**Indoor police patrol robot**

**Who needs it and why**
- Airport police want a visible patrol that warns, answers questions and sends pictures and speech to the control room.
- We sell to security integrators, who add their own software, livery and network, then service the robot on site.

**What it is**
- A wheeled robot with a body and a head that turns and nods toward people. It has a touchscreen, a face display, two-way speech and a warning lamp.

**Targets**
- 100 a year, at a middle price.
- Height 1,250 to 1,550 mm, so that it is seen in a crowd.
- Turns on the spot inside a 700 mm circle.
- At most 80 kg.
- Eight hours on one charge at a mean draw of 100 W.
- At least 1 m/s; stops from top speed within 0.8 m, on wet stone too.
- Crosses 6 mm sills.
- Stays upright under a push of a fifth of its weight, from any side, 1,050 mm up.
- Head turns 50° and nods 12° each way, and doesn't drop when power fails.

**Safety**
- Keeps clear of people, tables and baggage belts, and doesn't drive off steps.
- Stops when its base touches anything, on any side.
- Emergency stop within a bystander's reach. Panel devices fit 22 mm holes to IEC 60947-5-1.
- Staff can push it away with a flat battery.

**Charging and service**
- Existing docks press two contacts against its back, 72 and 102 mm above the floor, at 29 V and 10 A. It may park 40 mm off centre.
- It also charges by cord. Exposed contacts are dead away from the dock.
- One technician changes the battery with hand tools.

**Environment**
- Indoors, on polished stone, among crowds and luggage trolleys.

**Design reasoning**

**What the brief means in newtons**

I budget 70 kg, or 687 N. A fifth of that, 137 N at 1,050 mm, is an overturning moment of 144 N m. Eight hours at 100 W need 800 Wh.

**A base that turns in its own outline**

1. **Driven axle in the middle, a caster at each corner.** Two driven wheels behind and one caster in front would need no suspension. But with the axle 150 mm behind the centre of a 302 mm radius body, the nose would sweep 452 mm, a 904 mm circle. With the axle central, the bumpers sweep 604 mm. The screen housing's corners stay at about 286 mm radius.

2. **Sprung driven wheels.** Six wheels on a rigid plate would leave the driven pair hanging over a dip. Each hub motor therefore sits on a milled aluminium arm that swings about 9 mm up and down at the tyre. Its spring gives 9.7 N/mm × 24 mm = 233 N. Through levers of 100 and 147 mm that is 158 N at the tyre, and about 188 N with the wheel's own weight. Some 310 N stays on the casters.

3. **The two arms are linked.** On independent springs only the casters would resist a side push at first: 310 N × 137 mm / 1,050 mm = 40 N, and then the body would heel. Interleaved fingers, with a 10 mm pin in each arm, make both wheels rise and drop together. The tyres, 384 mm apart, then take side load at once.

4. **Hub motors with brakes.** A 180 mm wheel at 127 rpm gives 1.2 m/s. Two 5 N m brakes make 111 N, or 1.6 m/s². Stopping takes 0.45 m, plus 0.24 m for a 0.2 s delay. Each tyre needs a friction of 56/188 = 0.3. On a 6 mm sill each driven wheel needs 188 N × 32 mm = 6 N m; the peak is 10.

5. **Weight at the floor.** The base plate is 10 mm steel, about 16 kg, where aluminium would save mass in the one place that wants it. The 11 kg battery stands on it between the wheels.

**A skeleton that carries the load, and a skin that carries only light fittings**

6. **Four slotted aluminium posts and three 6 mm decks.** Load-bearing shells would have to come off together with the electronics. Here each deck is built and tested on a bench. The lower two are let down between the posts and screwed through them, at heights set by cross-drilled holes; the shoulder deck is screwed to the posts' top ends.

7. **Vacuum-formed ABS shells.** At 100 sets a year injection tools this large don't pay, and laminated shells cost hand work on every set. Forming needs one-sided tools, draft and open edges. Both skirt halves come off one tool, and their centres lie 8 mm beyond the seam to give draft. Small fittings are printed in nylon powder, without tools.

**A head that looks at people and stays up**

8. **Pan.** A 10 W motor with a 100:1 gearbox and a 20:80 gear pair gives 10 rpm, or 60°/s. A 4 kg head at 150 mm radius has 0.09 kg m²; reaching that speed in 0.25 s takes 0.4 N m, against 1.5 rated. Two 40 × 52 × 7 mm bearings carry a sleeve with a 28 mm bore. The head cables pass through it with slack, because 120° of travel needs no slip ring.

9. **Tilt.** A plain gearmotor would need a brake to hold the head. A single-start worm with a 30-tooth bronze wheel holds it by friction. The head needs at most 39 N × 70 mm = 2.7 N m, against 3 rated. The worm's lead angle is 4.8°, so it locks only while friction stays above about 0.08. Grease can bring it lower, so a small spring-applied brake holds the worm too. Even without friction the head turns the worm with only 2.7/30 = 0.09 N m, against the brake's 0.2. It sits on the worm's rear end, because only 12 mm are free between motor and neck cover.

**Seeing, touching, stopping**

10. **Sensors in layers.** Two laser scanners look out at waist height. One depth camera looks down at the floor and one up at tables and belts. Six sonars and six drop sensors cover close range. Backward, or with no floor in view, speed is held to 0.3 m/s, which stops in 43 mm with 0.05 s of delay. For the first 200 mm after a reversal, a turn on the spot or a push by hand the limit is 0.15 m/s.

11. **A separate safety controller.** It watches the stop buttons, the bumper edges, the brake release and the control board. It cuts the drive supply and torque, and the brakes close. Three stop buttons sit at 950 mm, on the left and right of the chest and on the back, because one on the left can't be seen from the right or from behind.

**Charging and service behind**

12. **Contacts on a nylon block.** The lower contact's strip spans 68 to 76 mm, level with the skirt's hem at 68, so the block drops to 56 mm to hold it. Strips 110 mm wide allow for off-centre parking. Each charging inlet has its own diode, which keeps the strips dead.

13. **Controls on the base plate.** Main switch, brake release, fuses and network port sit on a box behind a magnetic hatch. No 40 A lead hangs on a removable skirt.

**Bought parts:** hub motors, casters, battery, gearmotors, tilt brake, bearings, wheel driver, safety controller, computer, screens and sensors.

**Making**
- Base plate: laser cut, then drilled, reamed and tapped in a jig.
- Decks: laser cut, drilled and tapped. Brackets: laser cut and bent.
- Arms, axle caps and neck support: milled. The neck tower's bearing seats are bored in line.
- Pins, shafts and sleeves: turned. Gears: hobbed.
- Shells: formed, trimmed on a router, the buttons' key notches filed square, and painted.

**Assembly**
1. Fit casters and pivot bars to the base plate, then both arms as an interlocked pair, hub motors and springs.
2. Add tray, service box and posts; lower in the two equipped decks.
3. Slide in the battery from the front.
4. Lay the harness through the lined deck slots and tie it there. Skirt leads get plugs and slack.
5. Bolt on the neck, built on the shoulder deck; thread the head cables.
6. Fit skirts, waist, chest, back, shoulder cap, neck covers and head.
7. Test stop circuit, brake release and sensors.

To change the battery: take off the front skirt (four screws), unplug the leads, remove one strap screw and slide the pack out.

**Check against the brief**
- Volume: met by processes with little tooling. Price: not costed; the parts list must be priced before release.
- Height: met, about 1,405 mm at the deepest nod.
- Turning circle: met, 604 mm.
- Mass: 70 kg budgeted against 80; the parts' weights must still be added up.
- Running time: met when new, 25.6 V × 40 Ah = 1,024 Wh, or 10 h at 100 W. Aged to 80%, the pack gives 8.2 h at most, so it must be changed by then.
- Speed: met, 1.2 m/s. Stopping: 0.7 m calculated, or 0.52 + 0.24 = 0.76 m if a wider base brings the robot to 80 kg; wet stone to be tested.
- Sills: torque and travel suffice square on; to be tested. At a slant the link puts 188 + 310 × 137/384 = 299 N on the first wheel, which needs 9.6 N m of the peak 10. Starting from rest there has to be worked out with the motor's maker.
- **Push: missed.** Sideways the springs let the tyres bear only 376 N, so the limit is (376 × 192 + 310 × 137)/(687 × 1,050) = 16% of the weight; fore and aft, with the casters trailing inward, it is at most 162/1,050 = 15%. Both lose a little more as the robot first leans on its springs. Wheels further out would help only sideways, and would thin the plate's 30 mm rim outside the wheel openings. The casters already stand as far out as they can swivel. The base must spread, on casters with less trail, until its tipping edges lie 0.2 × 1,050 = 210 mm out, plus the lean; 48 mm of radius and 10 kg are free for that, hardly more than it takes: a plate so much larger weighs 7 kg more. Turning circle, mass, spring load and the drop sensors' lead must then be worked out again.
- Head: met, 60° and 15° each way. Holding without power: met, 0.2 N m at the worm against 0.09; to be tested under vibration.
- Obstacles: to be tested. Steps: to be tested. Just after a reversal the casters haven't swung round, and the drop sensors lead them by only 21 mm of the 43 that 0.3 m/s needs. The limit of 0.15 m/s stops in 7 + 8 = 15 mm. Over its 200 mm, eight times the trail, a caster half a degree off dead centre swings to within 9° of trailing. At an edge that runs at 45° the sensors don't lead at all; 15 mm past it a 75 mm caster sinks 3 mm and should roll back, which needs a test.
- **Touch on any side: missed** straight behind, where the contacts leave about 280 mm without a bumper. Sonars, scanner and low speed guard it. At each side seam the bumpers end 3 mm apart, with ends that switch; a gap of 10 mm would let a thin edge through to the skirt. Behind, longer bumpers could hit the dock at 40 mm off centre, so a sprung contact block with safety switches, muted at the dock, must fill the gap. All round, the bumpers cover only 79 to 121 mm of height: a trolley's bar at 200 mm would meet the skirt unnoticed, so further edges must cover the skirt.
- Emergency stop: met from every side, with three buttons at 950 mm, where ISO 13850 asks for 600 to 1,700, and less than 100 mm inside the bumpers.
- 22 mm devices: met, with 22.3 mm holes (22.5 for the charging socket, within the tolerance) and 3.2 mm notches for all that is turned. On the chest and back a router would leave the key notches round, and a square lug wouldn't enter, so their corners are filed out at trimming.
- Pushing with a flat battery: provided by cables that pull the brakes open. The release unit may have to be built to order.
- Cord and dead contacts: met, by a diode for each inlet. Dock: at 40 mm off centre the strips reach 15 mm past the contacts' middle, but curve about 3 mm away. The buyer must say whether the docks' contacts are narrow enough and spring that far. Battery change: met.
- Speech, pictures and warning: microphones, speakers, cameras, router and lamp are fitted; loudness in a busy hall is to be tested.
- Other weak spots: the head's opening leaves only 5 mm beside the neck, so a soft gaiter must close it, and finger safety needs a test. So does cooling through fifteen 8 mm holes.

The wider base, the sprung contact block, the further touch edges and the gaiter aren't in the model below yet. All four hold up its release.

design.py (build123d, millimetres) builds the pieces and their assembly, and ends with product, the parts list, where each made piece names the folder of its shop programs. Part 1 of 4:

FILE: design.py
"""Indoor police patrol robot: differential drive, pan and tilt head, vacuum-formed shells on an aluminium frame.

x runs along the wheel axle to the robot's right, y forward, z up. Bearings round the body count from straight behind toward +x.
"""
import math
from bisect import bisect
from collections import namedtuple
from functools import cache
from itertools import accumulate

from build123d import *


# ---- Pose
PAN, NOD = -19, -6
PAN_RANGE, TILT_RANGE = 60, 15  # either way from straight ahead
CASTER_TURNS = (23, -25, -15, 50)

# ---- Shells
WALL, SEAM, BOND = 4, 1.5, 0.2  # wall, gap between shells, line of adhesive
SKIRT_R, SKIRT_LOW, SKIRT_KNEE, KNEE_R, SKIRT_LEAN, WAIST_Z = 293, 68, 278, 140, 26, 450
SKIRT_SHIFT = 8  # each half's centre lies beyond the seam, which gives it draft
# height, half width, depth behind, depth in front, fullness in front and behind
TORSO_ROWS = [(425, 210, 209, 208, 2.05, 2.05), (490, 202, 197, 209, 2.25, 2.1), (545, 200, 195, 211, 2.45, 2.1),
              (620, 204, 201, 212, 2.6, 2.15), (720, 210, 210, 209, 2.8, 2.15), (830, 211, 215, 201, 2.9, 2.15),
              (930, 207, 215, 191, 2.8, 2.15), (990, 202, 209, 184, 2.55, 2.15), (1026, 197, 201, 178, 2.4, 2.15),
              (1055, 192, 194, 172, 2.3, 2.15)]
WAIST_ROWS = [(425, 214, 213, 213, 2.05, 2.05), (455, 205, 201, 201, 2.05, 2.05), (490, 196, 191, 191, 2.1, 2.1),
              (545, 194, 189, 189, 2.1, 2.1), (620, 198, 195, 195, 2.15, 2.15), (710, 203, 203, 203, 2.15, 2.15)]
ARCH_Z, ARCH_SLOPE, ARCH_LAP = 490, 40, 12  # the back shell ends on a slanted plane, and laps over the waist shell
ARCH_GROOVE = (2.5, 1)  # wide and deep: the arched seam runs on over the chest's corners to the waist as a groove
ARCH_RUN = (ARCH_Z - WAIST_Z) / math.sin(math.radians(ARCH_SLOPE))
SHOULDER_ROW = TORSO_ROWS[-2]
SHOULDER_Z, SHOULDER_TOP, SHOULDER_LEAN, NECK_HOLE = SHOULDER_ROW[0], 1060, 10, 140
SLOT_Z, SLOT, WINDOW_LAP, WINDOW_T = 562, (284, 24), 10, 2
SONAR_Z, SONAR_BEARINGS, SONAR_CUP, SONAR_FLOOR, SONAR_FLARE, CAN_D, CAN_PITCH = 385, (-39, 0, 39), (62, 44), 225, 7, 16, 26
HATCH_Z, HATCH, HATCH_R, HATCH_MAGNET = 230, (170, 94), 14, (64, -268)
SERVICE_FLOOR, SERVICE_T, SERVICE_GAP, NAIL_ROOM = -250, 6, 0.5, (16, 13, 4)
SERVICE_AT = {"Main switch": (-28, -10), "Brake release": (28, -10), "Fuse holder": (-62, 24), "Branch fuse": (0, 22), "Service port": (62, 24)}
KEYED, KEY_NOTCH = ("Main switch", "Brake release", "Fuse holder", "Branch fuse"), 24.1  # what is turned has a lug; hole and square notch together, IEC 60947-5-1
LEG_X, LEG, LEG_FOOT, LEG_SCREWS = 72, (8, 30), (22, 58, 6), (40, 52)  # the service box stands on the base plate
PANEL_D, NUT_FLATS, SOCKET_Z, SOCKET_SEAT, SOCKET_FACE = 22, 26, 152, -284, 38
STOP_HOLE, STOP_KEY = 22.3, 3.2  # panel hole of IEC 60947-5-1, with its notch against turning
CONTACT, CONTACT_Z, CONTACT_BACK, CONTACT_SCREW = (110, 8), (72, 102), -273, 25
LOBE, LOBE_LOW, LOBE_BLEND, BLOCK_BACK = (132, 84), 56, 22, -268
TERMINAL_T, TERMINAL_X, TERMINAL_BARREL, TERMINAL_WINDOW = 0.8, 9, (5, 8), 22
BUMPER_Z, BUMPER, BUMPER_ENDS, TAIL_Z = 100, (9, 42), (27.5, 88.2), 114
TAILS, TAIL_PLUG = (57.85, -57.85, 180), (5, 18)  # where each bumper's plug goes through the skirt
# side panel: height, middle, crown; and its outline in y and z
PANEL_R, PANEL_T, RIM_W, RIM_T = 100, 2.5, 7, 5
PANEL_ROWS = [(535, 72, 195), (571, 61, 206), (625, 39, 216), (683, 21, 227), (754, 4, 232), (825, -11, 231),
              (896, -26, 225), (945, -34, 215), (972, -38, 205), (1005, -42, 187)]
PANEL_EDGE = [(60, 571), (40, 582), (20, 603), (-33, 683), (-62, 754), (-82, 825), (-99, 896), (-101, 945), (-90, 968),
              (-67, 977), (-42, 971), (-7, 945), (20, 896), (42, 825), (59, 754), (71, 683), (75, 610), (72, 581)]
GRILLE, GRILLE_R, GRILLE_PITCH, GRILLE_D = (-32, 862), 38, 10, 4
DISH, DISH_R, DISH_DEEP = (-55, 935), 75, 7  # the round hollow above the grille
SOUND_D, SOUND_HOLES = 20, [(-46, 847), (-46, 877), (-20, 862)]  # behind the grille
# the screen housing's face: width below, width above, height; its corners stay inside the bumper's outline by more than the edge's whole depth
SCREEN_AT, SCREEN_TILT, HOUSING, HOUSING_R, HOUSING_T = (217, 927), 15, (322, 292, 194), 14, 3
HOUSING_DRAFT, UNDERSIDE_DRAFT, HOUSING_DEEP, HOUSING_EDGE = 3, 15, 130, 6
VENT_D, VENT_PITCH, VENTS, VENT_BACK = 8, 12, 15, 36  # the fans' outlet, underneath
CLEAT_X, CLEAT_W, CLEAT_H = 105, 12, 20
SCREEN, SCREEN_UP, SCREEN_PAD, PAD_SQUEEZE, PAD_PITCH = (260, 150, 8), 11, (10, 3), 0.5, 120
DEPTH_CAMERA, DEPTH_X, DEPTH_BACK, DEPTH_UP = (90, 22, 25), 48, 18, 18  # two side by side: in the screen housing's lower wall, and in its face under the screen
CHEST_OPENING, CHEST_Z = (170, 140), 898
BUTTONS = {"Stop button-1": (-116, 950), "Reset switch-1": (-116, 885), "Stop button-2": (116, 950), "Stop button-3": (0, 950)}  # bearing and height
*CHEST_BUTTONS, BACK_BUTTON = BUTTONS

# ---- Neck and head; the head's sizes count from the tilt axis
NECK_Y, NECK_R, NECK_T, NECK_FOOT, NECK_LOW, NECK_TOP, TILT_Z = -10, 71, 3, 90, 1062, 1197, 1200
HOOD_TOP, HOOD_R, HOOD_GAP, LID_OPENING, LID_NOTCH = 1229, 12, 0.5, (116, 49), (88, 50)  # the covers close over the tilt gears
NECK_SCREW_Z, NECK_SCREW, BOSS_D, BOSS_FLOOR = (1082, 1138), 26, 10, 4
HEAD_T, HEAD_MID, HEAD_BACK, HEAD_WIDEST, FACE_Y, FACE_T = 3, 66, -192, -42, 187, 3
# y, half width, half height, fullness
HEAD_ROWS = [(HEAD_BACK, 177, 129, 2.35), (30, 174, 125, 2.35), (100, 164, 114, 2.35), (145, 154, 103, 2.3), (FACE_Y, 141, 89, 2.3),
             (210, 133, 80, 2.3)]
THROAT_W, THROAT_BACK = 152, -116  # it stays a finger's 25 clear behind the neck with the head raised
THROAT_FRONT, THROAT_CORNER = 116, 25  # square in front, where it stays a finger's 25 clear of the neck at the deepest nod
VISOR, VISOR_UP = (162, 50), 13
EAR_EDGE, EAR_R, EAR_RIM = [(-34, -50), (82, -35), (82, 35), (-34, 50)], 20, 4
STRAP_DROP, STRAP_W, STRAP_T = 54, 14, 14
RIB_X, RIB_T, RIB_Y, RIB_BAR = 100, 10, (-56, 36), 12
STRAPS = {"Back strap": ((0,), 29), "Corner strap": ((59, -59), 26), "Front strap": ((149, -149), 40)}  # bearings, lean
CARRIER_Z, CARRIER_T, CARRIER_W, CARRIER_BACK, CARRIER_TOP = 42, 3, 220, -140, 126
DISPLAY, DISPLAY_Z, CAMERA_Z, MICROPHONE_Z, LAMP_Y = (165, 100, 12), 54, 116, -3, -118
DISPLAY_SCREWS, CAMERA_SCREW, MICROPHONE_X = [(x, z) for x in (-60, 60) for z in (66, 96)], 14, (-45, -15, 15, 45)
FACE_GAP, FRAME_RIM, FRAME_DEEP, FRAME_X, FRAME_BAR = 1, 5, 8, 96, 12
FRAME_SCREWS = [(math.copysign(FRAME_X, x), z) for x, z in DISPLAY_SCREWS]

# ---- Running gear
WHEEL_D, WHEEL_W, WHEEL_X, HUB_D = 180, 44, 192, 140
AXLE_Z, AXLE_D, AXLE_FLATS = WHEEL_D / 2, 15, 12
BRAKE_D, BRAKE_OUT, RELEASE_R, RELEASE_LEAN, RELEASE_ARM, FERRULE = 83, 27, 71, 32, (14, 4), (8, 14)
CASTER_AT, CASTER_H, CASTER_WHEEL, TRAIL, STEM = (137, 187), 100, (75, 24), 25, (12, 30)  # as far out as they can swivel inside the skirt
PLATE_R, PLATE_T, PLATE_BREAK = 274, 10, 0.4
PLATE_TOP = CASTER_H + PLATE_T
PIVOT_X, PIVOT_Z, PIVOT_D, PIN_L, CLIP_D, CLIP_T = 45, 77, 12, 100, 9, 1.1
BUSH_D, BUSH_L, BUSH_FLANGE = 16, 15, (20, 1.5)
ARM_X, ARM_W, ARM_Z, GROOVE_X = (32, 161), 60, (65, 89), 108
CAP_X, CAP_Z, CAP_SCREW, TONGUE_X, TONGUE_Y, TONGUE_T = (129, 161), (91, PLATE_TOP + 19), 21, 105, 12, 8
LINK_PIN, LINK_W, LINK_GAP, LINK_TIP, LINK_ROOT, LINK_PLAY = (10, 28), 14, 1, 13, 6, 0.1  # the fingers that link the two arms against roll
BAR, BAR_SCREW, BAR_PIN = (124, 15, 35), 26, (6, 20)
BAR_Y = ARM_W / 2 + BUSH_FLANGE[1] + 0.3 + BAR[1] / 2
SPRING_X, SPRING_D, SPRING_WIRE, SPRING_COILS, SPRING_L, SPRING_FREE, SPRING_SUNK = 145, 25, 3, 8, 60, 84, 3
SPRING_SEAT = SPRING_D + 0.5
BRIDGE_W, BRIDGE_T, BRIDGE_SPAN, BRIDGE_SCREW = 28, 4, 104, 74
BRIDGE_Z = CAP_Z[1] - SPRING_SUNK + SPRING_L
BUFFER, BUFFER_AT, SWING = (16, 6), (115, 21), 3.6

# ---- Frame
BATTERY, TRAY_T, TRAY_L, TRAY_H, TRAY_SCREW, HOLD_W, HOLD_T, PAD_T = (180, 300, 200), 1.5, 368, 30, (60, 171), 30, 2, 2
BATTERY_Z = PLATE_TOP + TRAY_T
KEEPER, KEEPER_HEAD, HANDLE_X, HANDLE = (8, 2.5, 9), (13, 3), 50, (18, 28, 110)  # keeper: shoulder across and high, thread; DIN 923 M6
POST, POST_AT, POST_CORE, POST_SLOT = 30, 110, 6.8, (8.2, 2.2, 16.5, 9)  # slot: mouth, lip, width, depth
POST_PIN, POST_PIN_IN, POST_HOLE = (8, 20), 13, 4.2
DECK_T, CABLE_SLOT, CABLE_Y = 6, (150, 24), 80
COLLAR_T, COLLAR_H, TIE, TIE_PITCH = 1.5, 8, (4, 2.5), 10
WAIST_DECK, MIDDLE_DECK, SHOULDER_DECK = 484, 694, 1019  # undersides
DECKS = (WAIST_DECK, MIDDLE_DECK)
DECK_R, SHOULDER_FLAT = {WAIST_DECK: 178, MIDDLE_DECK: 190, SHOULDER_DECK: 184}, 150
ANGLE, ANGLE_W, ANGLE_T, ANGLE_HOLE, ANGLE_DROP, ANGLE_NUTS = 32, 24, 3, 21, 38, (18, 30)
BRACKET_W, BRACKET_T, FOOT, FOOT_HOLES, TAB = 18, 2.5, 44, (21, 36), 8
# height of the screw, face that the foot lies on, lean of the shell there, splay of the leg, shells and their bearings
Bracket = namedtuple("Bracket", "z deck lean splay seats")
BRACKETS = {"Hem bracket": Bracket(138, PLATE_TOP, 0, 0, [("rear skirt", 72), ("front skirt", 108)]),
            "Skirt bracket": Bracket(423, WAIST_DECK, SKIRT_LEAN, 8, [("rear skirt", 68), ("front skirt", 112)]),
            "Waist bracket": Bracket(510, WAIST_DECK + DECK_T, 3, 0, [("waist", 71)]),
            "Hip bracket": Bracket(598, MIDDLE_DECK, -4.5, 8, [("back", 76), ("chest", 116)]),
            "Rib bracket": Bracket(796, MIDDLE_DECK + DECK_T, -0.5, 8, [("back", 61), ("chest", 109)]),
            "Collar bracket": Bracket(995, SHOULDER_DECK, 7.5, 8, [("back", 63), ("chest", 102)])}
LUG_Z, LUG_BEARINGS, LUG_LEAN, LUG_BACK, LUG_SCREW = 1045, (65, -65, 115, -115), 45, 41, 8
# bought cases: length, width, height; each has a flange with two screws
CASES = {"Wheel driver": (150, 97, 31), "Contactor": (50, 44, 52), "Router": (100, 64, 26), "Amplifier": (80, 50, 22),
         "Safety controller": (110, 45, 70), "Drop sensor": (20, 16, 14), "Warning lamp": (130, 22, 44)}
FLANGE_L, FLANGE_T, SAFETY_X, SOCKET_DEEP = 12, 2.5, -108, 4
DROP_AT, DROP_FLANK = (116, 233), (201, 165)  # beyond each caster, and ahead of each drive wheel
SCANNER, SCANNER_Y, SCANNER_HOLES = (60, 60, 87), 130, 40
COMPUTER, VESA = (180, 126, 55), 75  # VESA 75 mount
FAN, FAN_AT, FAN_HOLES = (60, 60, 15), (36, 135), 50
SPEAKER, SPEAKER_X, SPEAKER_SCREW, STAND_W, STAND_SCREW = (70, 70, 38), 150, 20, 50, (130, 14)
SPACER_H, BOARD_T, BOARD_EDGE = 10, 1.6, 5
POWER_BOARD, CONTROL_BOARD = (150, 100), (170, 110)
POWER_PLUGS = {"supply": (-58, -12), "safety": (-45, 40), "computer": (-45, -40), "control": (-22, -40),
               "amplifier": (-22, 40), "router": (22, -40), "screen": (45, -40), "fan 1": (22, 40), "fan 2": (45, 40),
               "scanner 1": (66, -14), "scanner 2": (66, 14)}
CONTROL_PLUGS = {**{f"sonar {k + 1}": (20 * (k - 1), 47) if k < 3 else (20 * (4 - k), -47) for k in range(6)},
                 "drop 1": (42, 47), "drop 2": (42, -47), "drop 3": (-42, -47), "drop 4": (-42, 47),
                 "drop 5": (62, -47), "drop 6": (-62, 47), "battery": (62, 47), "lamp": (-62, -47),
                 "supply": (-76, 28), "pan motor": (-76, 9), "tilt motor": (-76, -10), "safety": (-76, -29),
                 "drives": (76, 30), "computer": (76, 10), "pan encoder": (76, -10), "tilt encoder": (76, -30)}

# ---- Pan drive
PAN_BEARING, TILT_BEARING = (40, 52, 7), (10, 26, 8)  # 6808 and 6000
SUPPORT_W, SUPPORT_Y, SUPPORT_H, SUPPORT_R, SUPPORT_LIP = 90, (-42, 74), 30, 10, 3
SUPPORT_SCREWS = [(x, y) for x in (-37, 37) for y in (-32, 62)]
SUPPORT_Z = SHOULDER_DECK - SUPPORT_H
RACE_CLEAR, RETAINER_D, RETAINER_T, RETAINER_PCD = 48.5, 70, 2, 61
SLEEVE_BORE, SLEEVE_STEP, SLEEVE_FLANGE, SLEEVE_PILOT, SLEEVE_PCD, SLEEVE_END_PCD = 28, 44, (66, 8), (47.8, 2), 56, 34
RING_H, LIMIT_D, LIMIT_T, STOP_R, STOP_PIN, STOP_BEARING = 10, 60, 3, 35, (8, 24), 80
STOP_SUNK, FINGER, BUSHING_D = 13, (10, 14), 25
LIMIT_TOP = SUPPORT_Z + SUPPORT_LIP - RING_H
SLEEVE_END = LIMIT_TOP + 0.5  # short of the limit plate, which so clamps the inner rings and their spacers
READER_BEARING, READER_SCREWS = 126, [(35, -7), (35, 7)]
MODULE, GEAR_W, HUB_L, BACKLASH, PAN_TEETH, PINION_TEETH, TILT_TEETH = 1, 8, 7, 0.1, 80, 20, 36
PINION_HUB, TILT_HUB = 16, 18
PINION_TIP, TILT_TIP = 21.5, MODULE * (TILT_TEETH + 2)  # the pinion is topped, so that it passes the motor's pilot hole
PAN_CENTRES, GEAR_Z = MODULE * (PAN_TEETH + PINION_TEETH) / 2, 1028
MOTOR_D, MOTOR_L, MOTOR_BOSS, MOTOR_PCD, MOTOR_WALL, SHAFT_D, SHAFT_L, SHAFT_FLAT = 36, 80, 22, 28, 5, 8, 24, 3.5

# ---- Tilt drive
TILT_SEAT = TILT_BEARING[1] - 0.02  # N7
TOWER, TOWER_T, TOWER_Z, TOWER_TOP = 64, 8, GEAR_Z + GEAR_W + SLEEVE_FLANGE[1], 1218
WORM_MODULE, WORM_D, WORM_L, WORM_TEETH, WORM_PLAY, WORM_NECK = 1.5, 18, 28, 30, 0.2, 13
WORM_LEAD, WORM_HELIX = math.pi * WORM_MODULE, math.degrees(math.atan(WORM_MODULE / WORM_D))
BLUNT_AT, BLUNT_ARC, BLUNT_D, BLUNT_R = 870, 160, 14.4, 5  # the thread's thin ends are cut away: degrees from its middle, degrees cut, core left, radius of the end
WORM_Z = TILT_Z - (WORM_D + WORM_MODULE * WORM_TEETH) / 2
TILT_MOTOR_Z, TILT_MOTOR_Y = WORM_Z - MODULE * TILT_TEETH, TOWER / 2 - TOWER_T
TILT_GEAR_Y = TOWER / 2 + 3
WHEEL_FACE, WHEEL_HUB, TILT_SHAFT_D, TILT_COLLAR, CROSS_PIN = 12, (24, 10), 12, 14, (3, 24)
SHIM = (19, TILT_BEARING[1] - 0.1, 0.5)  # DIN 988, picked from 0.1 to 1 to leave each shaft 0.05 of end float
TILT_SHOULDER = TOWER / 2 - SHIM[2] - TILT_BEARING[2]
TILT_PIN, TILT_PIN_AT = (6, 32), (27, 11)  # the right yoke meets one two degrees beyond each end of the tilt
COVER, COVER_T, COVER_HOLE, COVER_SCREW = (46, 31), 3, 22, 18
TILT_BRAKE, WORM_TAIL = (28, 26), 13  # the brake's diameter and depth, and how far the worm reaches out of the tower into it
YOKE_X, YOKE_T, YOKE_R, YOKE_W, YOKE_SCREW, YOKE_BORE = 46, 10, 12, 48, 16, 8

CLEARANCE = {3: 3.4, 4: 4.5, 5: 5.5, 6: 6.6, 8: 9}
PITCH = {3: 0.5, 4: 0.7, 5: 0.8, 6: 1, 8: 1.25}
CLINCH = {3: (4.2, 6.3, 1.5), 4: (5.4, 7.9, 2)}  # hole, body, height
PIN_PRESS = 0.02  # dowel holes are reamed so much under size, or over it where the dowel slides in
SINK, LEAD_IN = 2.24, 0.5  # ISO 10642 heads; chamfer on ends that are fitted
ON = (Align.CENTER, Align.CENTER, Align.MIN)
UNDER = (Align.CENTER, Align.CENTER, Align.MAX)
FLIP = Rot(180, 0, 0)
REACH = 400


# ======================================================================== Skins

def outline(x, y0, y1, z0, z1, n, mid, slope):
    """The outline across X at x: y0 to y1 wide at height mid, z0 to z1 high. n: fullness above and below. Both halves lean in by slope."""
    y, half, edges = (y0 + y1) / 2, (y1 - y0) / 2, []
    for high, power in zip((z1 - mid, z0 - mid), n):
        lean = min(slope * abs(high), 0.6 * half)
        turns = [k * math.pi / 400 for k in range(401)]
        rise = [abs(math.sin(t)) ** (2 / power) if 0 < k < 400 else 0 for k, t in enumerate(turns)]
        fine = [(y + (half - lean * r) * math.copysign(abs(math.cos(t)) ** (2 / power), math.cos(t)), mid + high * r) for t, r in zip(turns, rise)]
        run = [0, *accumulate(math.dist(a, b) for a, b in zip(fine, fine[1:]))]
        spots = [(bisect(run, s := run[-1] * k / 12) - 1, s) for k in range(1, 12)]
        between = [[u + (v - u) * (s - run[i]) / (run[i + 1] - run[i]) for u, v in zip(fine[i], fine[i + 1])] for i, s in spots]
        ways = [Vector(0, -lean, way * high).normalized() * (run[-1] / 12) for way in (1, -1)]
        edges.append(Edge.make_spline([Vector(x, *p) for p in (fine[0], *between, fine[-1])], ways, parameters=list(range(13)), scale=False))
    return Wire(edges)


def even(rows):
    """Rows at even steps, on curves that pass through the given ones and never overshoot them."""
    steps = [math.hypot(b[0] - a[0], max(abs(v - u) for u, v in zip(a[1:5], b[1:5]))) for a, b in zip(rows, rows[1:])]
    rates = [[(v - u) / h for u, v in zip(a, b)] for a, b, h in zip(rows, rows[1:], steps)]
    slopes = [rates[0], *([2 * p * q / (p + q) if p * q > 0 else 0 for p, q in zip(a, b)] for a, b in zip(rates, rates[1:])), rates[-1]]
    out, count = [], 26
    for i in range(count):
        s, k = i * sum(steps) / (count - 1), 0
        while k < len(steps) - 1 and s > steps[k]:
            s, k = s - steps[k], k + 1
        t, h = s / steps[k], steps[k]
        out.append([(1 + 2 * t) * (1 - t) ** 2 * a + t * (1 - t) ** 2 * h * p + t * t * (3 - 2 * t) * b + t * t * (t - 1) * h * q
                    for a, b, p, q in zip(rows[k], rows[k + 1], slopes[k], slopes[k + 1])])
    return out


def skin(rows, wall, at, draft=1.5):
    """A smooth solid along X through rows (x, y0, y1, z0, z1, n above, n below, mid), less wall all round."""
    rows, wires = even(rows), []
    for k, row in enumerate(rows):
        a, b = rows[max(k - 1, 0)], rows[min(k + 1, len(rows) - 1)]
        rise = [math.hypot(1, (b[i] - a[i]) / (b[0] - a[0])) for i in range(1, 5)]
        sizes = [row[i + 1] + wall * rise[i] * (-1) ** i for i in range(4)]
        wires.append(at * outline(row[0], *sizes, row[5:7], row[7], math.tan(math.radians(draft)) * min(max(rise[:2]), 4)))
    return Solid.make_loft(wires)


UPRIGHT = Plane(origin=(0, 0, 0), x_dir=(0, 0, 1), z_dir=(0, 1, 0))
SIDEWAYS = Plane(origin=(0, 0, 0), x_dir=(0, 0, 1), z_dir=(1, 0, 0))
FORWARD = Plane(origin=(0, 0, HEAD_MID), x_dir=(0, 1, 0), z_dir=(0, 0, 1))
BEHIND = Plane.XZ  # seen from behind: x, z
REAR_HALF, FRONT_HALF = Plane.XZ.offset(SEAM / 2), Plane.ZX.offset(SEAM / 2)
ARCH = Plane(origin=(0, 0, ARCH_Z), x_dir=(1, 0, 0), z_dir=(0, math.sin(math.radians(ARCH_SLOPE)), math.cos(math.radians(ARCH_SLOPE))))
SCREEN_PLANE = Plane(Pos(0, *SCREEN_AT) * Rot(0, 0, 180) * Rot(90 - SCREEN_TILT, 0, 0))


@cache
def skirt_skin(wall):
    lean = math.radians(SKIRT_LEAN)
    r, knee, low, top = SKIRT_R - wall, SKIRT_KNEE - wall * math.tan(lean / 2), SKIRT_LOW - 30, WAIST_Z + 30
    with BuildPart() as skirt:
        with BuildSketch(Plane.YZ.shift_origin((0, SKIRT_SHIFT, 0))):
            with BuildLine():
                side = FilletPolyline((r, low), (r, knee), (r - (top - knee) * math.tan(lean), top), radius=KNEE_R - wall)
                Polyline(side @ 1, (0, top), (0, low), side @ 0)
            make_face()
        revolve(axis=Axis((0, SKIRT_SHIFT, 0), (0, 0, 1)))
    return skirt.part.solid()


@cache
def torso_skin(wall):
    return skin([(z, -a, a, -back, front, *n, 0) for z, a, back, front, *n in TORSO_ROWS], wall, UPRIGHT)


@cache
def waist_skin(wall):
    return skin([(z, -a, a, -back, front, *n, 0) for z, a, back, front, *n in WAIST_ROWS], wall, UPRIGHT)


@cache
def shoulder_skin(wall):
    """The torso's top outline, rounded over into the flat shoulder."""
    z, a, back, front, *n = SHOULDER_ROW
    lean = math.radians(SHOULDER_LEAN)
    r, wires = (SHOULDER_TOP - z) / (1 - math.sin(lean)), []
    for k in range(-3, 13):
        turn, run = lean + (math.radians(88) - lean) * max(k, 0) / 12, min(k, 0) * r / 9
        inset = r * math.cos(lean) - (r - wall) * math.cos(turn) + run * math.sin(lean)
        height = SHOULDER_TOP - r + (r - wall) * math.sin(turn) + run * math.cos(lean)
        wires.append(UPRIGHT * outline(height, inset - a, a - inset, inset - back, front - inset, n, 0, math.tan(math.radians(1.5))))
    return Solid.make_loft(wires)


@cache
def panel_skin(wall):
    rows = [(z, -y - PANEL_R, -y + PANEL_R, crown - 2 * PANEL_R, crown, 2, 2, crown - PANEL_R) for z, y, crown in PANEL_ROWS]
    return skin(rows, wall, SIDEWAYS, draft=0)


@cache
def head_skin(wall):
    """An egg: a dome behind, tapering to the face."""
    (_, a, c, n), *nose = HEAD_ROWS
    depth = HEAD_WIDEST - HEAD_BACK - wall
    turns = [math.radians(t) for t in range(4, 91, 2)]
    rows = [(HEAD_WIDEST - depth * math.cos(t), (a - wall) * math.sin(t), (c - wall) * math.sin(t), n) for t in turns]
    for before, (y, a, c, n) in zip([(HEAD_WIDEST, a, c, n), *nose], nose):
        rows.append((y, *(size - wall * math.hypot(1, (size - last) / (y - before[0])) for size, last in zip((a, c), before[1:])), n))
    return skin([(y, -a, a, -c, c, n, n, 0) for y, a, c, n in rows], 0, FORWARD)


def prism(sketch, plane, length=REACH):
    return Solid.extrude(plane * sketch.face(), plane.z_dir * length)


def layer(surface, outer, inner, bounds):
    """What lies between two depths under a skin, inside a prism."""
    return (surface(outer) & bounds) - surface(inner)


def oblong(size, at, r=0, grow=0):
    with BuildSketch() as sketch:
        with Locations(at):
            if r:
                RectangleRounded(size[0] + 2 * grow, size[1] + 2 * grow, r + grow)
            else:
                Rectangle(size[0] + 2 * grow, size[1] + 2 * grow)
    return sketch.sketch


def between(low, high):
    return Solid.make_box(2 * REACH, 2 * REACH, high - low, Plane((-REACH, -REACH, low)))


def toward(bearing, lean=0):
    a, b = math.radians(bearing), math.radians(lean)
    return Vector(math.sin(a) * math.cos(b), -math.cos(a) * math.cos(b), math.sin(b))


def round_skirt(bearing):
    return Pos(0, SKIRT_SHIFT, 0) * Rot(0, 0, bearing) * Pos(0, -SKIRT_SHIFT, 0)


# ======================================================================== Where the shells are screwed

# skin, wall, y of its middle, and how the piece is turned in the robot
SHELLS = {"rear skirt": (skirt_skin, WALL, 0, 0), "front skirt": (skirt_skin, WALL, 0, 180), "waist": (waist_skin, WALL, 0, 0),
          "back": (torso_skin, WALL, 0, 0), "chest": (torso_skin, WALL, 0, 0), "shoulder": (shoulder_skin, WALL, 0, 0),
          "head": (head_skin, HEAD_T, HEAD_WIDEST, 0)}
Seat = namedtuple("Seat", "tab head bearing")  # the tab's face and the screw's head, each with z out of the shell


def meet(solid, start, way):
    return max(solid.find_intersection_points(Axis(start, way)), key=lambda hit: (hit[0] - start).dot(way))


@cache
def seat(shell, bearing, z, lean, width=BRACKET_W):
    """Where a flat tab lies against the inside of a shell."""
    surface, wall, middle, turn = SHELLS[shell]
    outer, inner = (surface(depth).rotate(Axis.Z, turn) for depth in (0, wall))
    point, normal = meet(inner, Vector(0, middle, z), toward(bearing))
    facing = math.degrees(math.atan2(normal.X, -normal.Y))
    out, way, across = toward(facing), toward(facing, lean), toward(facing + 90)
    corners = [point + across * u + way.cross(across) * v for u in (-width / 2, width / 2) for v in (-TAB, TAB)]
    point += out * (min((meet(inner, corner, out)[0] - corner).dot(out) for corner in corners) - 0.02)
    head = meet(outer, point, way)[0] - way * 0.2
    return Seat(Location(Plane(point, across, way)), Location(Plane(head, across, way)), facing)


def bracket_seats(name, shell=None):
    spec = BRACKETS[name]
    return [seat(s, side * bearing, spec.z, spec.lean) for s, bearing in spec.seats if shell in (None, s) for side in (1, -1)]


def strap_seats(name):
    bearings, lean = STRAPS[name]
    return [seat("head", bearing, HEAD_MID - STRAP_DROP, -lean, STRAP_W) for bearing in bearings]


def lug_seats():
    return [seat("shoulder", bearing, LUG_Z, LUG_LEAN, 12) for bearing in LUG_BEARINGS]


def standing(spot, z):
    """The place of a bracket at height z under a seat, with its x toward the shell."""
    return Pos(spot.tab.position.X, spot.tab.position.Y, z) * Rot(0, 0, spot.bearing - 90)


def shell_screws(shell):
    """Each screw head of a shell, in the robot's frame (the head's, for the head)."""
    if shell == "head":
        return [s.head for name in STRAPS for s in strap_seats(name)]
    return [s.head for s in (lug_seats() if shell == "shoulder" else [s for name in BRACKETS for s in bracket_seats(name, shell)])]


def countersunk(places, d, run=6):
    """Cutters for flush screws."""
    sink, hole = SINK * d / 2, CLEARANCE[d] / 2
    cutter = turned([(0, run), (sink + 0.05, run), (sink + 0.05, 0.05), (hole, hole - sink), (hole, -run), (0, -run)])
    return [place * cutter for place in places]


def turned(profile):
    """A profile of (radius, z), revolved."""
    with BuildPart() as part:
        with BuildSketch(Plane.XZ):
            Polygon(*profile, align=None)
        revolve(axis=Axis.Z)
    return part.part


# ======================================================================== Formed shells

def sonar_edge(grow=0):
    return oblong(SONAR_CUP, (0, SONAR_Z), SONAR_CUP[1] / 2 - 1, grow)


def hatch_edge(grow=0):
    return oblong(HATCH, (0, HATCH_Z), HATCH_R, grow)


def slot_edge():
    return oblong(SLOT, (0, SLOT_Z), 4)


def lobe_edge(grow=0):
    return oblong((LOBE[0], 60), (0, LOBE[1] - 30), 4, grow)


def contact_edge(z, grow=0):
    """The slot for a charging strip; its ends leave room for the strip's square corners."""
    return oblong((CONTACT[0] + 4, CONTACT[1] + 1), (0, z), 2.5, grow)


def chest_edge():
    return oblong(CHEST_OPENING, (0, CHEST_Z), 20)


def tail_holes(shell):
    """Where the bumpers' leads pass through a skirt half, in its own frame."""
    bearings = TAILS[:2] if shell == "rear skirt" else (TAILS[2] - 180,)
    return [round_skirt(b) * Pos(0, SKIRT_SHIFT - SKIRT_R, TAIL_Z) * Rot(90, 0, 0) for b in bearings]


def skirt_screws(shell):
    return [Rot(0, 0, SHELLS[shell][3]) * place for place in shell_screws(shell)]


def skirt_half(shell):
    with BuildPart() as half:
        add(layer(skirt_skin, 0, WALL, between(SKIRT_LOW, WAIST_Z - SEAM / 2)))
        split(bisect_by=REAR_HALF)
        add([round_skirt(b) * prism(sonar_edge(), BEHIND) for b in SONAR_BEARINGS], mode=Mode.SUBTRACT)
        add(countersunk(skirt_screws(shell), 4), mode=Mode.SUBTRACT)
        with Locations(*tail_holes(shell)):
            Cylinder(3, 4 * WALL, mode=Mode.SUBTRACT)
    return half.part


def make_front_skirt():
    return skirt_half("front skirt")


def make_rear_skirt():
    with BuildPart() as shell:
        add(skirt_half("rear skirt"))
        add([prism(edge, BEHIND) for edge in (hatch_edge(), lobe_edge(), contact_edge(CONTACT_Z[1]))], mode=Mode.SUBTRACT)
        with Locations(Pos(0, SOCKET_SEAT, SOCKET_Z) * Rot(90, 0, 0)):
            Cylinder(PANEL_D / 2 + 0.5, 4 * WALL, mode=Mode.SUBTRACT)
            Cylinder(SOCKET_FACE / 2, WALL, align=ON, mode=Mode.SUBTRACT)
    return shell.part


def make_waist_shell():
    with BuildPart() as shell:
        add(layer(waist_skin, 0, WALL, between(WAIST_Z + SEAM / 2, WAIST_ROWS[-1][0] - 5)))
        split(bisect_by=REAR_HALF)
        split(bisect_by=ARCH.offset(ARCH_LAP), keep=Keep.BOTTOM)
        add(prism(slot_edge(), BEHIND), mode=Mode.SUBTRACT)
        add(countersunk(shell_screws("waist"), 4), mode=Mode.SUBTRACT)
    return shell.part


@cache
def torso_tube():
    return layer(torso_skin, 0, WALL, between(WAIST_Z + SEAM / 2, SHOULDER_Z - SEAM / 2))


def make_back_shell():
    with BuildPart() as shell:
        add(torso_tube())
        split(bisect_by=REAR_HALF)
        split(bisect_by=ARCH)
        with BuildSketch(Plane.YZ):
            with Locations(*SOUND_HOLES):
                Circle(SOUND_D / 2)
        extrude(amount=REACH, both=True, mode=Mode.SUBTRACT)
        add(button_holes([BACK_BUTTON]), mode=Mode.SUBTRACT)
        add(countersunk(shell_screws("back"), 4), mode=Mode.SUBTRACT)
    return shell.part


def rim_heights(place, surface, d):
    """How high a skin lies above a place, round a circle."""
    face = Plane(place)
    return [face.to_local_coords(meet(surface, face.from_local_coords((*at, -2 * WALL)), face.z_dir)[0]).Z for at in circle_of(d, 0, 12)]


@cache
def button_seat(name):
    """Its bezel bears on the rim of its hole, clear of the head at every pan and tilt; z out of the shell, y up."""
    bearing, z = BUTTONS[name]
    at, normal = meet(torso_skin(0), Vector(0, 0, z), toward(bearing))
    place = Location(Plane(at, Vector(0, 0, 1).cross(normal), normal))
    return place * Pos(0, 0, max(rim_heights(place, torso_skin(0), STOP_HOLE)))


def button_nut(name):
    """Its corners bear on the chest's hollow inside."""
    return button_seat(name) * Pos(0, 0, min(rim_heights(button_seat(name), torso_skin(WALL), NUT_FLATS / math.cos(math.pi / 6))[::2])) * FLIP


def button_holes(names):
    """Cutters for panel holes with square notches."""
    with BuildPart() as cutter:
        Cylinder(STOP_HOLE / 2, 4 * WALL)
        Box(STOP_KEY, KEY_NOTCH - STOP_HOLE / 2, 4 * WALL, align=(Align.CENTER, Align.MIN, Align.CENTER))
    return [button_seat(name) * cutter.part for name in names]


def arch_groove():
    """Seen from the side: y, z."""
    with BuildSketch() as sketch:
        with Locations(Pos(0, ARCH_Z) * Rot(0, 0, -ARCH_SLOPE) * Pos(ARCH_RUN / 2, 0)):
            SlotOverall(ARCH_RUN + 4 * ARCH_GROOVE[0], ARCH_GROOVE[0])
    return sketch.sketch


def make_chest_shell():
    with BuildPart() as shell:
        add(torso_tube())
        split(bisect_by=FRONT_HALF)
        add([prism(edge, BEHIND, -REACH) for edge in (slot_edge(), chest_edge())], mode=Mode.SUBTRACT)
        add([prism(arch_groove(), Plane.YZ, side * REACH) - torso_skin(ARCH_GROOVE[1]) for side in (1, -1)], mode=Mode.SUBTRACT)
        add(button_holes(CHEST_BUTTONS), mode=Mode.SUBTRACT)
        add(countersunk(shell_screws("chest"), 4), mode=Mode.SUBTRACT)
    return shell.part


def make_shoulder_cap():
    with BuildPart() as shell:
        add(layer(shoulder_skin, 0, WALL, between(SHOULDER_Z + SEAM / 2, SHOULDER_TOP + 1)))
        with BuildSketch(Plane.XY.offset(SHOULDER_TOP)):
            with Locations((0, NECK_Y)):
                Circle(NECK_HOLE / 2)
        extrude(amount=2 * WALL, both=True, mode=Mode.SUBTRACT)
        add(countersunk(shell_screws("shoulder"), 4), mode=Mode.SUBTRACT)
    return shell.part


def scanner_window(surface, way):
    with BuildPart() as window:
        add(layer(surface, WALL + BOND, WALL + BOND + WINDOW_T, prism(oblong(SLOT, (0, SLOT_Z), grow=WINDOW_LAP), BEHIND, way * REACH)))
    return window.part


def make_rear_window():
    return scanner_window(waist_skin, 1)


def make_front_window():
    return scanner_window(torso_skin, -1)


@cache
def panel_edge(grow=0):
    with BuildSketch() as sketch:
        with BuildLine() as line:
            if grow:
                edge = panel_edge().edge()
                Spline(*(edge @ (k / 200) + (edge % (k / 200)).cross(Vector(0, 0, grow)) for k in range(200)), periodic=True)
            else:
                Spline(*PANEL_EDGE, periodic=True)
        make_face()
    return sketch.sketch


def grille_holes():
    rows = range(-5, 6)
    grid = [(GRILLE_PITCH * (i + j / 2), GRILLE_PITCH * j * math.sqrt(3) / 2) for j in rows for i in rows]
    return [(GRILLE[0] + u, GRILLE[1] + v) for u, v in grid if math.hypot(u, v) < GRILLE_R]


@cache
def dished_skin(wall):
    """The side panel's skin with its round hollow."""
    at, normal = meet(panel_skin(0), Vector(0, *DISH), Vector(1, 0, 0))
    with BuildPart() as dished:
        add(panel_skin(wall))
        with Locations(at + normal * (DISH_R - DISH_DEEP)):
            Sphere(DISH_R + wall, mode=Mode.SUBTRACT)
    return dished.part.solid()


@cache
def make_right_panel():
    with BuildPart() as panel:
        add(layer(dished_skin, 0, PANEL_T, prism(panel_edge(), Plane.YZ.offset(180), 100)))
        with BuildSketch(Plane.YZ):
            with Locations(*grille_holes()):
                Circle(GRILLE_D / 2)
        extrude(amount=REACH, mode=Mode.SUBTRACT)
    return panel.part


def make_left_panel():
    with BuildPart() as panel:
        add(mirror(make_right_panel(), Plane.YZ, mode=Mode.PRIVATE))
    return panel.part


@cache
def flank_skin(wall):
    """The back's skin, carried straight on past the seam so that the chest shell draws out from under the side panels."""
    with BuildPart() as flank:
        add(torso_skin(wall))
        split(bisect_by=REAR_HALF)
        extrude(flank.faces().sort_by(Axis.Y)[-1], amount=130, dir=(0, 1, 0))
    return flank.part.solid()


@cache
def make_right_rim():
    with BuildPart() as rim:
        add(layer(flank_skin, -BOND - RIM_T, -BOND, prism(panel_edge(RIM_W), Plane.YZ)))
        add(prism(panel_edge(BOND), Plane.YZ), mode=Mode.SUBTRACT)
    return rim.part


def make_left_rim():
    with BuildPart() as rim:
        add(mirror(make_right_rim(), Plane.YZ, mode=Mode.PRIVATE))
    return rim.part


def housing_section(z, wall):
    """Across the tub at a height, so far inside its skin."""
    below, above, height = (size / 2 for size in HOUSING)
    grow, drop = (-z * math.tan(a) - wall / math.cos(a) for a in map(math.radians, (HOUSING_DRAFT, UNDERSIDE_DRAFT)))
    side = [((below + above) / 2 + grow - y * (below - above) / (2 * height), y) for y in (-height - drop, height + grow)]
    with BuildSketch() as section:
        Polygon(*side, *[(-x, y) for x, y in side[::-1]], align=None)
        fillet(section.vertices(), HOUSING_R + grow)
    return section.sketch


@cache
def housing_skin(wall):
    """The screen housing's tub, its face on z = 0."""
    with BuildPart() as tub:
        loft([Plane.XY.offset(z) * housing_section(z, wall) for z in (-wall, -wall - HOUSING_DEEP)], ruled=True)
        fillet(tub.faces().sort_by(Axis.Z)[-1].edges(), HOUSING_EDGE - wall)
    return tub.part.solid()


@cache
def chest_under_housing():
    return SCREEN_PLANE.location.inverse() * torso_skin(-BOND / 2)


def housing_line(z, across):
    """Round the tub at a height, so far outside the middle of its wall."""
    return housing_section(z, HOUSING_T / 2 - across).wire()


@cache
def housing_scrap():
    """The tub's edge follows the chest, but lies square to the wall."""
    rim, z, count = [], -50, 120
    for k in range(count):
        for _ in range(2 if rim else 4):
            line = housing_line(z, -HOUSING_T / 2)
            z = meet(chest_under_housing(), line @ (k / count) - Vector(0, 0, 200), Vector(0, 0, 1))[0].Z + SEAM / 3
        rim.append((line @ (k / count), (line % (k / count)).cross(Vector(0, 0, 1)), z))
    loops = [Edge.make_spline([at + out * across + Vector(0, 0, z - drop) for at, out, z in rim], periodic=True, parameters=list(range(count + 1)))
             for across, drop in ((-5, 0), (8, 0), (48, 140), (-5, 140))]
    return Solid(Shell([Face.make_surface_from_curves(a, b) for a, b in zip(loops, loops[1:] + loops[:1])])).fix()


def screen_window():
    return oblong(SCREEN[:2], (0, SCREEN_UP), 12, -5)


def housing_wall(end):
    """The outside of the tub's top (1) or bottom (-1) wall, where it meets the face; z outward."""
    return Pos(0, end * HOUSING[2] / 2) * Rot(-end * (90 - (HOUSING_DRAFT if end > 0 else UNDERSIDE_DRAFT)), 0, 0)


def camera_seats():
    """One depth camera looks 60 degrees down, at steps and low obstacles; the other 15 degrees up, at tables, belts and counters to above the head."""
    return [housing_wall(-1) * Pos(-DEPTH_X, -DEPTH_BACK), Pos(DEPTH_X, DEPTH_UP - HOUSING[2] / 2)]


def camera_window():
    return oblong(DEPTH_CAMERA[:2], (0, 0), 9, -5)


def vent_holes():
    return [housing_wall(-1) * Pos(VENT_PITCH * (k - VENTS // 2), -VENT_BACK) for k in range(VENTS)]


@cache
def housing_screws():
    """In the top and bottom walls, halfway up the cleats."""
    places = []
    for end in (1, -1):
        wall = housing_wall(end)
        down = Plane(wall).y_dir * end
        foot = meet(chest_under_housing(), wall.position + Vector(CLEAT_X, -2 * end * HOUSING_T) + down * 200, -down)[0]
        run = (foot - wall.position).dot(down) - CLEAT_H / 2
        places += [wall * Pos(side * CLEAT_X, end * run, -0.05) for side in (1, -1)]
    return places


def cleat_seats():
    return [place * Pos(0, 0, -HOUSING_T - 0.05) for place in housing_screws()]


def screen_pads():
    z = PAD_SQUEEZE - HOUSING_T - SCREEN[2] - SCREEN_PAD[1]
    return [Pos(side * CLEAT_X, SCREEN_UP + end * PAD_PITCH / 2, z) for side in (1, -1) for end in (1, -1)]


@cache
def make_left_cleat():
    """Bonded to the chest; the screen housing is screwed to its ends, and presses the touchscreen on its two posts."""
    with BuildPart() as cleat:
        add(housing_skin(HOUSING_T))
        with Locations((CLEAT_X, 0)):
            Box(CLEAT_W, REACH, REACH, mode=Mode.INTERSECT)
        add(Pos(0, 0, CLEAT_H) * chest_under_housing(), mode=Mode.INTERSECT)
        split(bisect_by=Plane(screen_pads()[0]), keep=Keep.BOTTOM)
        with Locations(*screen_pads()[:2]):
            Box(CLEAT_W, CLEAT_W + 2, 3 * CLEAT_H, align=UNDER)
        add(chest_under_housing(), mode=Mode.SUBTRACT)
        with Locations(*cleat_seats()[::2]):
            Cylinder(2, 14, mode=Mode.SUBTRACT)
    return cleat.part


def make_right_cleat():
    with BuildPart() as cleat:
        add(mirror(make_left_cleat(), Plane.YZ, mode=Mode.PRIVATE))
    return cleat.part


def make_screen_housing():
    """It comes off the chest with the screen and the depth cameras, which are taped behind their windows."""
    with BuildPart() as housing:
        add(housing_skin(0))
        for scrap in (housing_skin(HOUSING_T), between(-REACH, 5 - HOUSING_DEEP), housing_scrap()):
            add(scrap, mode=Mode.SUBTRACT)
        add([prism(screen_window(), Plane.XY, -2 * HOUSING_T), *(prism(camera_window(), Plane(place).offset(1), -2 * HOUSING_T) for place in camera_seats())], mode=Mode.SUBTRACT)
        with Locations(*vent_holes()):
            Cylinder(VENT_D / 2, 4 * HOUSING_T, mode=Mode.SUBTRACT)
        add(countersunk(housing_screws(), 3), mode=Mode.SUBTRACT)
    return housing.part


def visor_edge(grow=0):
    return oblong(VISOR, (0, HEAD_MID + VISOR_UP), 3.5, grow)


def ear_edge(grow=0):
    with BuildSketch() as sketch:
        Polygon(*[(y, HEAD_MID + z) for y, z in EAR_EDGE], align=None)
        fillet(sketch.vertices(), EAR_R)
        if grow:
            offset(amount=grow)
    return sketch.sketch


def throat_edge():
    with BuildSketch() as sketch:
        with Locations((0, (THROAT_FRONT + THROAT_BACK) / 2)):
            Rectangle(THROAT_W, THROAT_FRONT - THROAT_BACK)
        fillet(sketch.vertices().group_by(Axis.Y)[-1], THROAT_CORNER)
        fillet(sketch.vertices().group_by(Axis.Y)[0], THROAT_W / 2 - 1)
    return sketch.sketch


@cache
def head_hollow():
    with BuildPart() as head:
        add(head_skin(0))
        split(bisect_by=Plane.XZ.offset(-FACE_Y))
        add(head_skin(HEAD_T), mode=Mode.SUBTRACT)
        add([prism(visor_edge(), BEHIND.offset(100)), prism(ear_edge(), Plane.YZ.offset(-REACH), 2 * REACH)], mode=Mode.SUBTRACT)
    return head.part


def make_upper_head_shell():
    with BuildPart() as shell:
        add(head_hollow())
        split(bisect_by=Plane.XY.offset(HEAD_MID + SEAM / 3))
    return shell.part


def make_lower_head_shell():
    with BuildPart() as shell:
        add(head_hollow())
        split(bisect_by=Plane.XY.offset(HEAD_MID - SEAM / 3), keep=Keep.BOTTOM)
        add(prism(throat_edge(), Plane.XY, -REACH), mode=Mode.SUBTRACT)
        add(countersunk(shell_screws("head"), 3), mode=Mode.SUBTRACT)
    return shell.part


# ======================================================================== Printed covers and fittings

def inlay(surface, wall, edge, plane, proud=0, lap=5, flange=2):
    """A piece that fills an opening in a shell, with a flange that is bonded behind it."""
    with BuildPart() as part:
        add(surface(-proud) & prism(edge(-0.3), plane))
        add(surface(wall + BOND) & prism(edge(lap), plane))
        add(surface(wall + BOND + flange), mode=Mode.SUBTRACT)
    return part.part


def make_visor():
    return inlay(head_skin, HEAD_T, visor_edge, BEHIND.offset(100), proud=0.5)


def make_ear_ring():
    with BuildPart() as ring:
        add(inlay(head_skin, HEAD_T, ear_edge, Plane.YZ, proud=0.5))
        add(prism(ear_edge(-EAR_RIM), Plane.YZ) - head_skin(HEAD_T + BOND), mode=Mode.SUBTRACT)
        add(prism(ear_edge(-EAR_RIM - 5), Plane.YZ), mode=Mode.SUBTRACT)
    return ring.part


def make_ear():
    with BuildPart() as ear:
        add(layer(head_skin, -0.5, HEAD_T, prism(ear_edge(-EAR_RIM - 0.3), Plane.YZ)))
    return ear.part


def make_sonar_cup():
    """A dimple that flares from the cans out into the skirt."""
    floor, lean = BEHIND.offset(SONAR_FLOOR - SKIRT_SHIFT), math.radians(SKIRT_LEAN)
    mouth = Plane((0, SKIRT_SHIFT - SKIRT_R + (SONAR_Z - SKIRT_KNEE) * math.tan(lean) - BOND, SONAR_Z), (1, 0, 0), toward(0, SKIRT_LEAN))
    lip = oblong((SONAR_CUP[0] - 3, (SONAR_CUP[1] - 3) / math.cos(lean)), (0, 0), SONAR_CUP[1] / 2)
    with BuildPart() as cup:
        add(skirt_skin(0) & prism(sonar_edge(-0.3), floor.offset(-4)))
        add(layer(skirt_skin, WALL + BOND, WALL + BOND + 2, prism(sonar_edge(5), BEHIND)))
        loft([floor * sonar_edge(-SONAR_FLARE), mouth * lip], ruled=True, mode=Mode.SUBTRACT)
        with BuildSketch(BEHIND):
            with Locations((-CAN_PITCH / 2, SONAR_Z), (CAN_PITCH / 2, SONAR_Z)):
                Circle(CAN_D / 2 + BOND)
        extrude(amount=REACH, mode=Mode.SUBTRACT)
    return cup.part


def hatch_magnets():
    return [Pos(side * HATCH_MAGNET[0], HATCH_MAGNET[1], HATCH_Z) * Rot(90, 0, 0) for side in (1, -1)]


def make_hatch():
    with BuildPart() as hatch:
        add(layer(skirt_skin, 0, WALL, prism(hatch_edge(-1), BEHIND)))
        with Locations(*hatch_magnets()):
            Cylinder(6, 8, align=ON)
            Cylinder(3.05, 3, align=ON, mode=Mode.SUBTRACT)
        add(prism(oblong((9, 6), (0, HATCH_Z + HATCH[1] / 2 - 1), 2), BEHIND), mode=Mode.SUBTRACT)  # nail notch
    return hatch.part


def service_places():
    return {name: Pos(x, SERVICE_FLOOR, HATCH_Z + z) * Rot(90, 0, 0) for name, (x, z) in SERVICE_AT.items()}


def leg_screws():
    return [Pos(side * LEG_X, SERVICE_FLOOR + SERVICE_T + y, PLATE_TOP + LEG_FOOT[2]) for side in (1, -1) for y in LEG_SCREWS]

def make_service_box():
    """It stays on the base plate with its wiring when the rear skirt comes off."""
    floor, face, back = BEHIND.offset(-SERVICE_FLOOR), WALL + SERVICE_GAP, SERVICE_FLOOR + SERVICE_T
    nail_z = HATCH_Z + (HATCH[1] - NAIL_ROOM[1]) / 2 + 2
    with BuildPart() as box:
        add(skirt_skin(face + 1) & prism(hatch_edge(-5), floor.offset(-SERVICE_T)))
        add(layer(skirt_skin, face, face + 2, prism(hatch_edge(8), BEHIND)))
        add(layer(skirt_skin, face + 1, WALL + NAIL_ROOM[2] + 2, prism(oblong(NAIL_ROOM[:2], (0, nail_z), grow=2), BEHIND)))
        with BuildSketch(Plane.YZ.offset(LEG_X), Plane.YZ.offset(-LEG_X)):
            Polygon((back - 1, PLATE_TOP + 1), (back + LEG[1], PLATE_TOP + 1), (back + LEG[1], HATCH_Z - HATCH[1] / 2), (back + 2, HATCH_Z), (back - 1, HATCH_Z), align=None)
        extrude(amount=LEG[0] / 2, both=True)
        with Locations(*[(side * LEG_X, back + LEG_FOOT[1] / 2 - 1, PLATE_TOP) for side in (1, -1)]):
            Box(*LEG_FOOT, align=ON)
        add(prism(hatch_edge(-7), floor), mode=Mode.SUBTRACT)
        add(layer(skirt_skin, 0, WALL + NAIL_ROOM[2], prism(oblong(NAIL_ROOM[:2], (0, nail_z)), BEHIND)), mode=Mode.SUBTRACT)  # a nail hooks behind the hatch here
        with Locations(*hatch_magnets()):
            Cylinder(6, SERVICE_FLOOR - HATCH_MAGNET[1] + 1, align=UNDER)
            Cylinder(3.05, 3, align=UNDER, mode=Mode.SUBTRACT)
        with Locations(*service_places().values()):
            Cylinder(STOP_HOLE / 2, 3 * SERVICE_T, mode=Mode.SUBTRACT)
        with Locations(*[service_places()[name] for name in KEYED]):
            Box(STOP_KEY, KEY_NOTCH - STOP_HOLE / 2, 3 * SERVICE_T, align=(Align.CENTER, Align.MIN, Align.CENTER), mode=Mode.SUBTRACT)
        with Locations(*leg_screws()):
            Cylinder(CLEARANCE[4] / 2, LEG_FOOT[2], align=UNDER, mode=Mode.SUBTRACT)
    return box.part


def terminals():
    """Each lead's ring is screwed straight onto the back of its strip, through a window in the block."""
    return [Pos(0, CONTACT_BACK, z) * Rot(-90, 0, 0) for z in CONTACT_Z]


def contact_screws():
    return [Pos(side * CONTACT_SCREW, BLOCK_BACK, z) * Rot(-90, 0, 0) for z in CONTACT_Z for side in (1, -1)]


def lobe_blend():
    """Under the hem, the lobe's ends sweep up into the skirt's edge."""
    x, top = LOBE[0] / 2, SKIRT_LOW - 0.3
    side = [(x + 2, LOBE_LOW), (x + LOBE_BLEND, top - 1), (x + LOBE_BLEND, top)]
    with BuildSketch() as sketch:
        Polygon(*side, *[(-u, z) for u, z in side[::-1]], align=None)
        fillet(sketch.vertices().group_by(Axis.Y)[0], LOBE_BLEND)
    return sketch.sketch


def make_contact_block():
    back, top = BEHIND.offset(-BLOCK_BACK), SOCKET_Z + 19
    with BuildPart() as block:
        add(skirt_skin(WALL + BOND) & prism(oblong((LOBE[0] - 6, top - LOBE_LOW), (0, (top + LOBE_LOW) / 2), 6), back))
        add(skirt_skin(0) & prism(oblong((LOBE[0], LOBE[1] - LOBE_LOW + 0.3), (0, (LOBE[1] + LOBE_LOW - 0.3) / 2), 7, -0.3), back.offset(1)))
        add(layer(skirt_skin, 0, WALL, prism(lobe_blend(), BEHIND)))
        add([prism(oblong(CONTACT, (0, z), grow=0.3), BEHIND.offset(-CONTACT_BACK)) for z in CONTACT_Z], mode=Mode.SUBTRACT)
        add([prism(oblong((TERMINAL_WINDOW, CONTACT[1]), (TERMINAL_X / 2, z), grow=0.3), BEHIND) for z in CONTACT_Z], mode=Mode.SUBTRACT)
        with Locations(*contact_screws()):
            Cylinder(CLEARANCE[4] / 2, 20, mode=Mode.SUBTRACT)
        with Locations(Pos(0, BLOCK_BACK, SOCKET_Z) * Rot(90, 0, 0)):
            Cylinder(PANEL_D / 2 + 0.25, 60, mode=Mode.SUBTRACT)
    return block.part


def neck_bosses(half):
    """On the tower's faces, z outward: the rear cover is screwed on from the sides, the front cover from ahead."""
    spots = {"rear": [(90, -1), (-90, 1)], "front": [(180, 1), (180, -1)]}[half]
    return [Rot(0, 0, turn) * Pos(side * NECK_SCREW, -TOWER / 2, z) * Rot(90, 0, 0) for turn, side in spots for z in NECK_SCREW_Z]


def neck_lid():
    """Closes the neck's top round the tower, with a hood over the worm wheel and two notches for the cables."""
    low, room = NECK_TOP - NECK_T, TOWER + 2 * HOOD_GAP
    with BuildPart() as lid:
        with BuildSketch(Plane.XY.offset(low)):
            Circle(NECK_R - 1)
            Rectangle(*LID_OPENING, mode=Mode.SUBTRACT)
            Rectangle(*LID_NOTCH, align=(Align.CENTER, Align.MAX), mode=Mode.SUBTRACT)
            Rectangle(TOWER, LID_NOTCH[1], align=(Align.CENTER, Align.MAX))
        extrude(amount=NECK_T)
        for wall, mode in ((0, Mode.ADD), (NECK_T, Mode.SUBTRACT)):
            with BuildSketch(Plane.YZ) as hood:
                with Locations((0, low)):
                    Rectangle(room + 2 * (NECK_T - wall), HOOD_TOP - wall - low, align=(Align.CENTER, Align.MIN))
                fillet(hood.vertices().group_by(Axis.Y)[-1], HOOD_R - wall)
            extrude(amount=TOWER / 2 - wall, both=True, mode=mode)
        with Locations((0, 0, TOWER_TOP + HOOD_GAP)):
            Box(room, room, TOWER, align=UNDER, mode=Mode.SUBTRACT)
    return lid.part


def make_neck_cover(half):
    flare, inside = NECK_FOOT - NECK_R, NECK_R - NECK_T
    with BuildPart() as cover:
        with Locations(*neck_bosses(half)):
            Cylinder(BOSS_D / 2, NECK_R, align=ON)
        with Locations((0, 0, NECK_LOW)):
            Cylinder(NECK_R - 1, NECK_TOP - NECK_LOW, align=ON, mode=Mode.INTERSECT)
        with BuildSketch(Plane.XZ):
            with BuildLine():
                Polyline((NECK_R, NECK_LOW + 15), (NECK_R, NECK_TOP), (inside, NECK_TOP), (inside, NECK_LOW + 8), (inside + 8, NECK_LOW),
                         (NECK_FOOT, NECK_LOW), (NECK_FOOT - 2, NECK_LOW + 4))
                RadiusArc((NECK_FOOT - 2, NECK_LOW + 4), (NECK_R, NECK_LOW + 15), flare)
            make_face()
        revolve(axis=Axis.Z)
        add(neck_lid())
        split(bisect_by=(Plane.XZ if half == "rear" else Plane.ZX).offset(0.3))
        with Locations(*neck_bosses(half)):
            Cylinder(CLEARANCE[3] / 2, BOSS_FLOOR, align=ON, mode=Mode.SUBTRACT)
            with Locations((0, 0, BOSS_FLOOR)):
                Cylinder(3.2, NECK_R, align=ON, mode=Mode.SUBTRACT)
    return cover.part


def make_strap(name):
    """Bonded inside the upper head shell, it reaches down to a screw in the lower one. Turned over, it fits the other side."""
    spot = strap_seats(name)[0]
    with BuildPart() as strap:
        with Locations(standing(spot, HEAD_MID) * Pos(2.5 - STRAP_T / 2, 0)):
            Box(STRAP_T, STRAP_W, 2 * STRAP_DROP + 20)
        add(head_skin(HEAD_T + BOND / 2), mode=Mode.INTERSECT)
        hole = spot.tab * Pos(0, 0, -7) * Solid.make_cylinder(2, 10)
        add([hole, hole.mirror(Plane.XY.offset(HEAD_MID))], mode=Mode.SUBTRACT)
    return strap.part


RIB_SCREWS = [(side * RIB_X, y) for side in (1, -1) for y in RIB_Y]


def make_head_rib(side):
    """Bonded into the lower head shell, it hangs the shells from the carrier."""
    span, middle = RIB_Y[1] - RIB_Y[0], sum(RIB_Y) / 2
    with BuildPart() as rib:
        with BuildSketch(Plane.YZ.offset(side * RIB_X)):
            with Locations((middle, CARRIER_Z - 60)):
                Rectangle(span + RIB_BAR, 120)
            with Locations((middle, CARRIER_Z)):
                RectangleRounded(span - RIB_BAR, 140, 12, mode=Mode.SUBTRACT)
        extrude(amount=RIB_T / 2, both=True)
        add(head_skin(HEAD_T + BOND), mode=Mode.INTERSECT)
        with Locations(*[(side * RIB_X, y, CARRIER_Z) for y in RIB_Y]):
            Cylinder(2.5, 8, align=UNDER, mode=Mode.SUBTRACT)
    return rib.part


def make_cable_collar():
    """Lines a deck's slot; the cables are tied to its windows."""
    length, width = (size - 0.6 for size in CABLE_SLOT)
    with BuildPart() as collar:
        with BuildSketch(Plane.XY.offset(-DECK_T - 1)):
            SlotOverall(length, width)
        extrude(amount=DECK_T + 1 + COLLAR_H)
        with BuildSketch():
            SlotOverall(length + 6, width + 6)
        extrude(amount=COLLAR_T)
        with BuildSketch():
            SlotOverall(length - 2 * COLLAR_T, width - 2 * COLLAR_T)
        extrude(amount=2 * COLLAR_H, both=True, mode=Mode.SUBTRACT)
        with BuildSketch(Plane.XZ):
            with Locations((0, (COLLAR_H + COLLAR_T) / 2)):
                with GridLocations(TIE_PITCH, 1, 13, 1):
                    Rectangle(*TIE)
        extrude(amount=width, both=True, mode=Mode.SUBTRACT)
    return collar.part
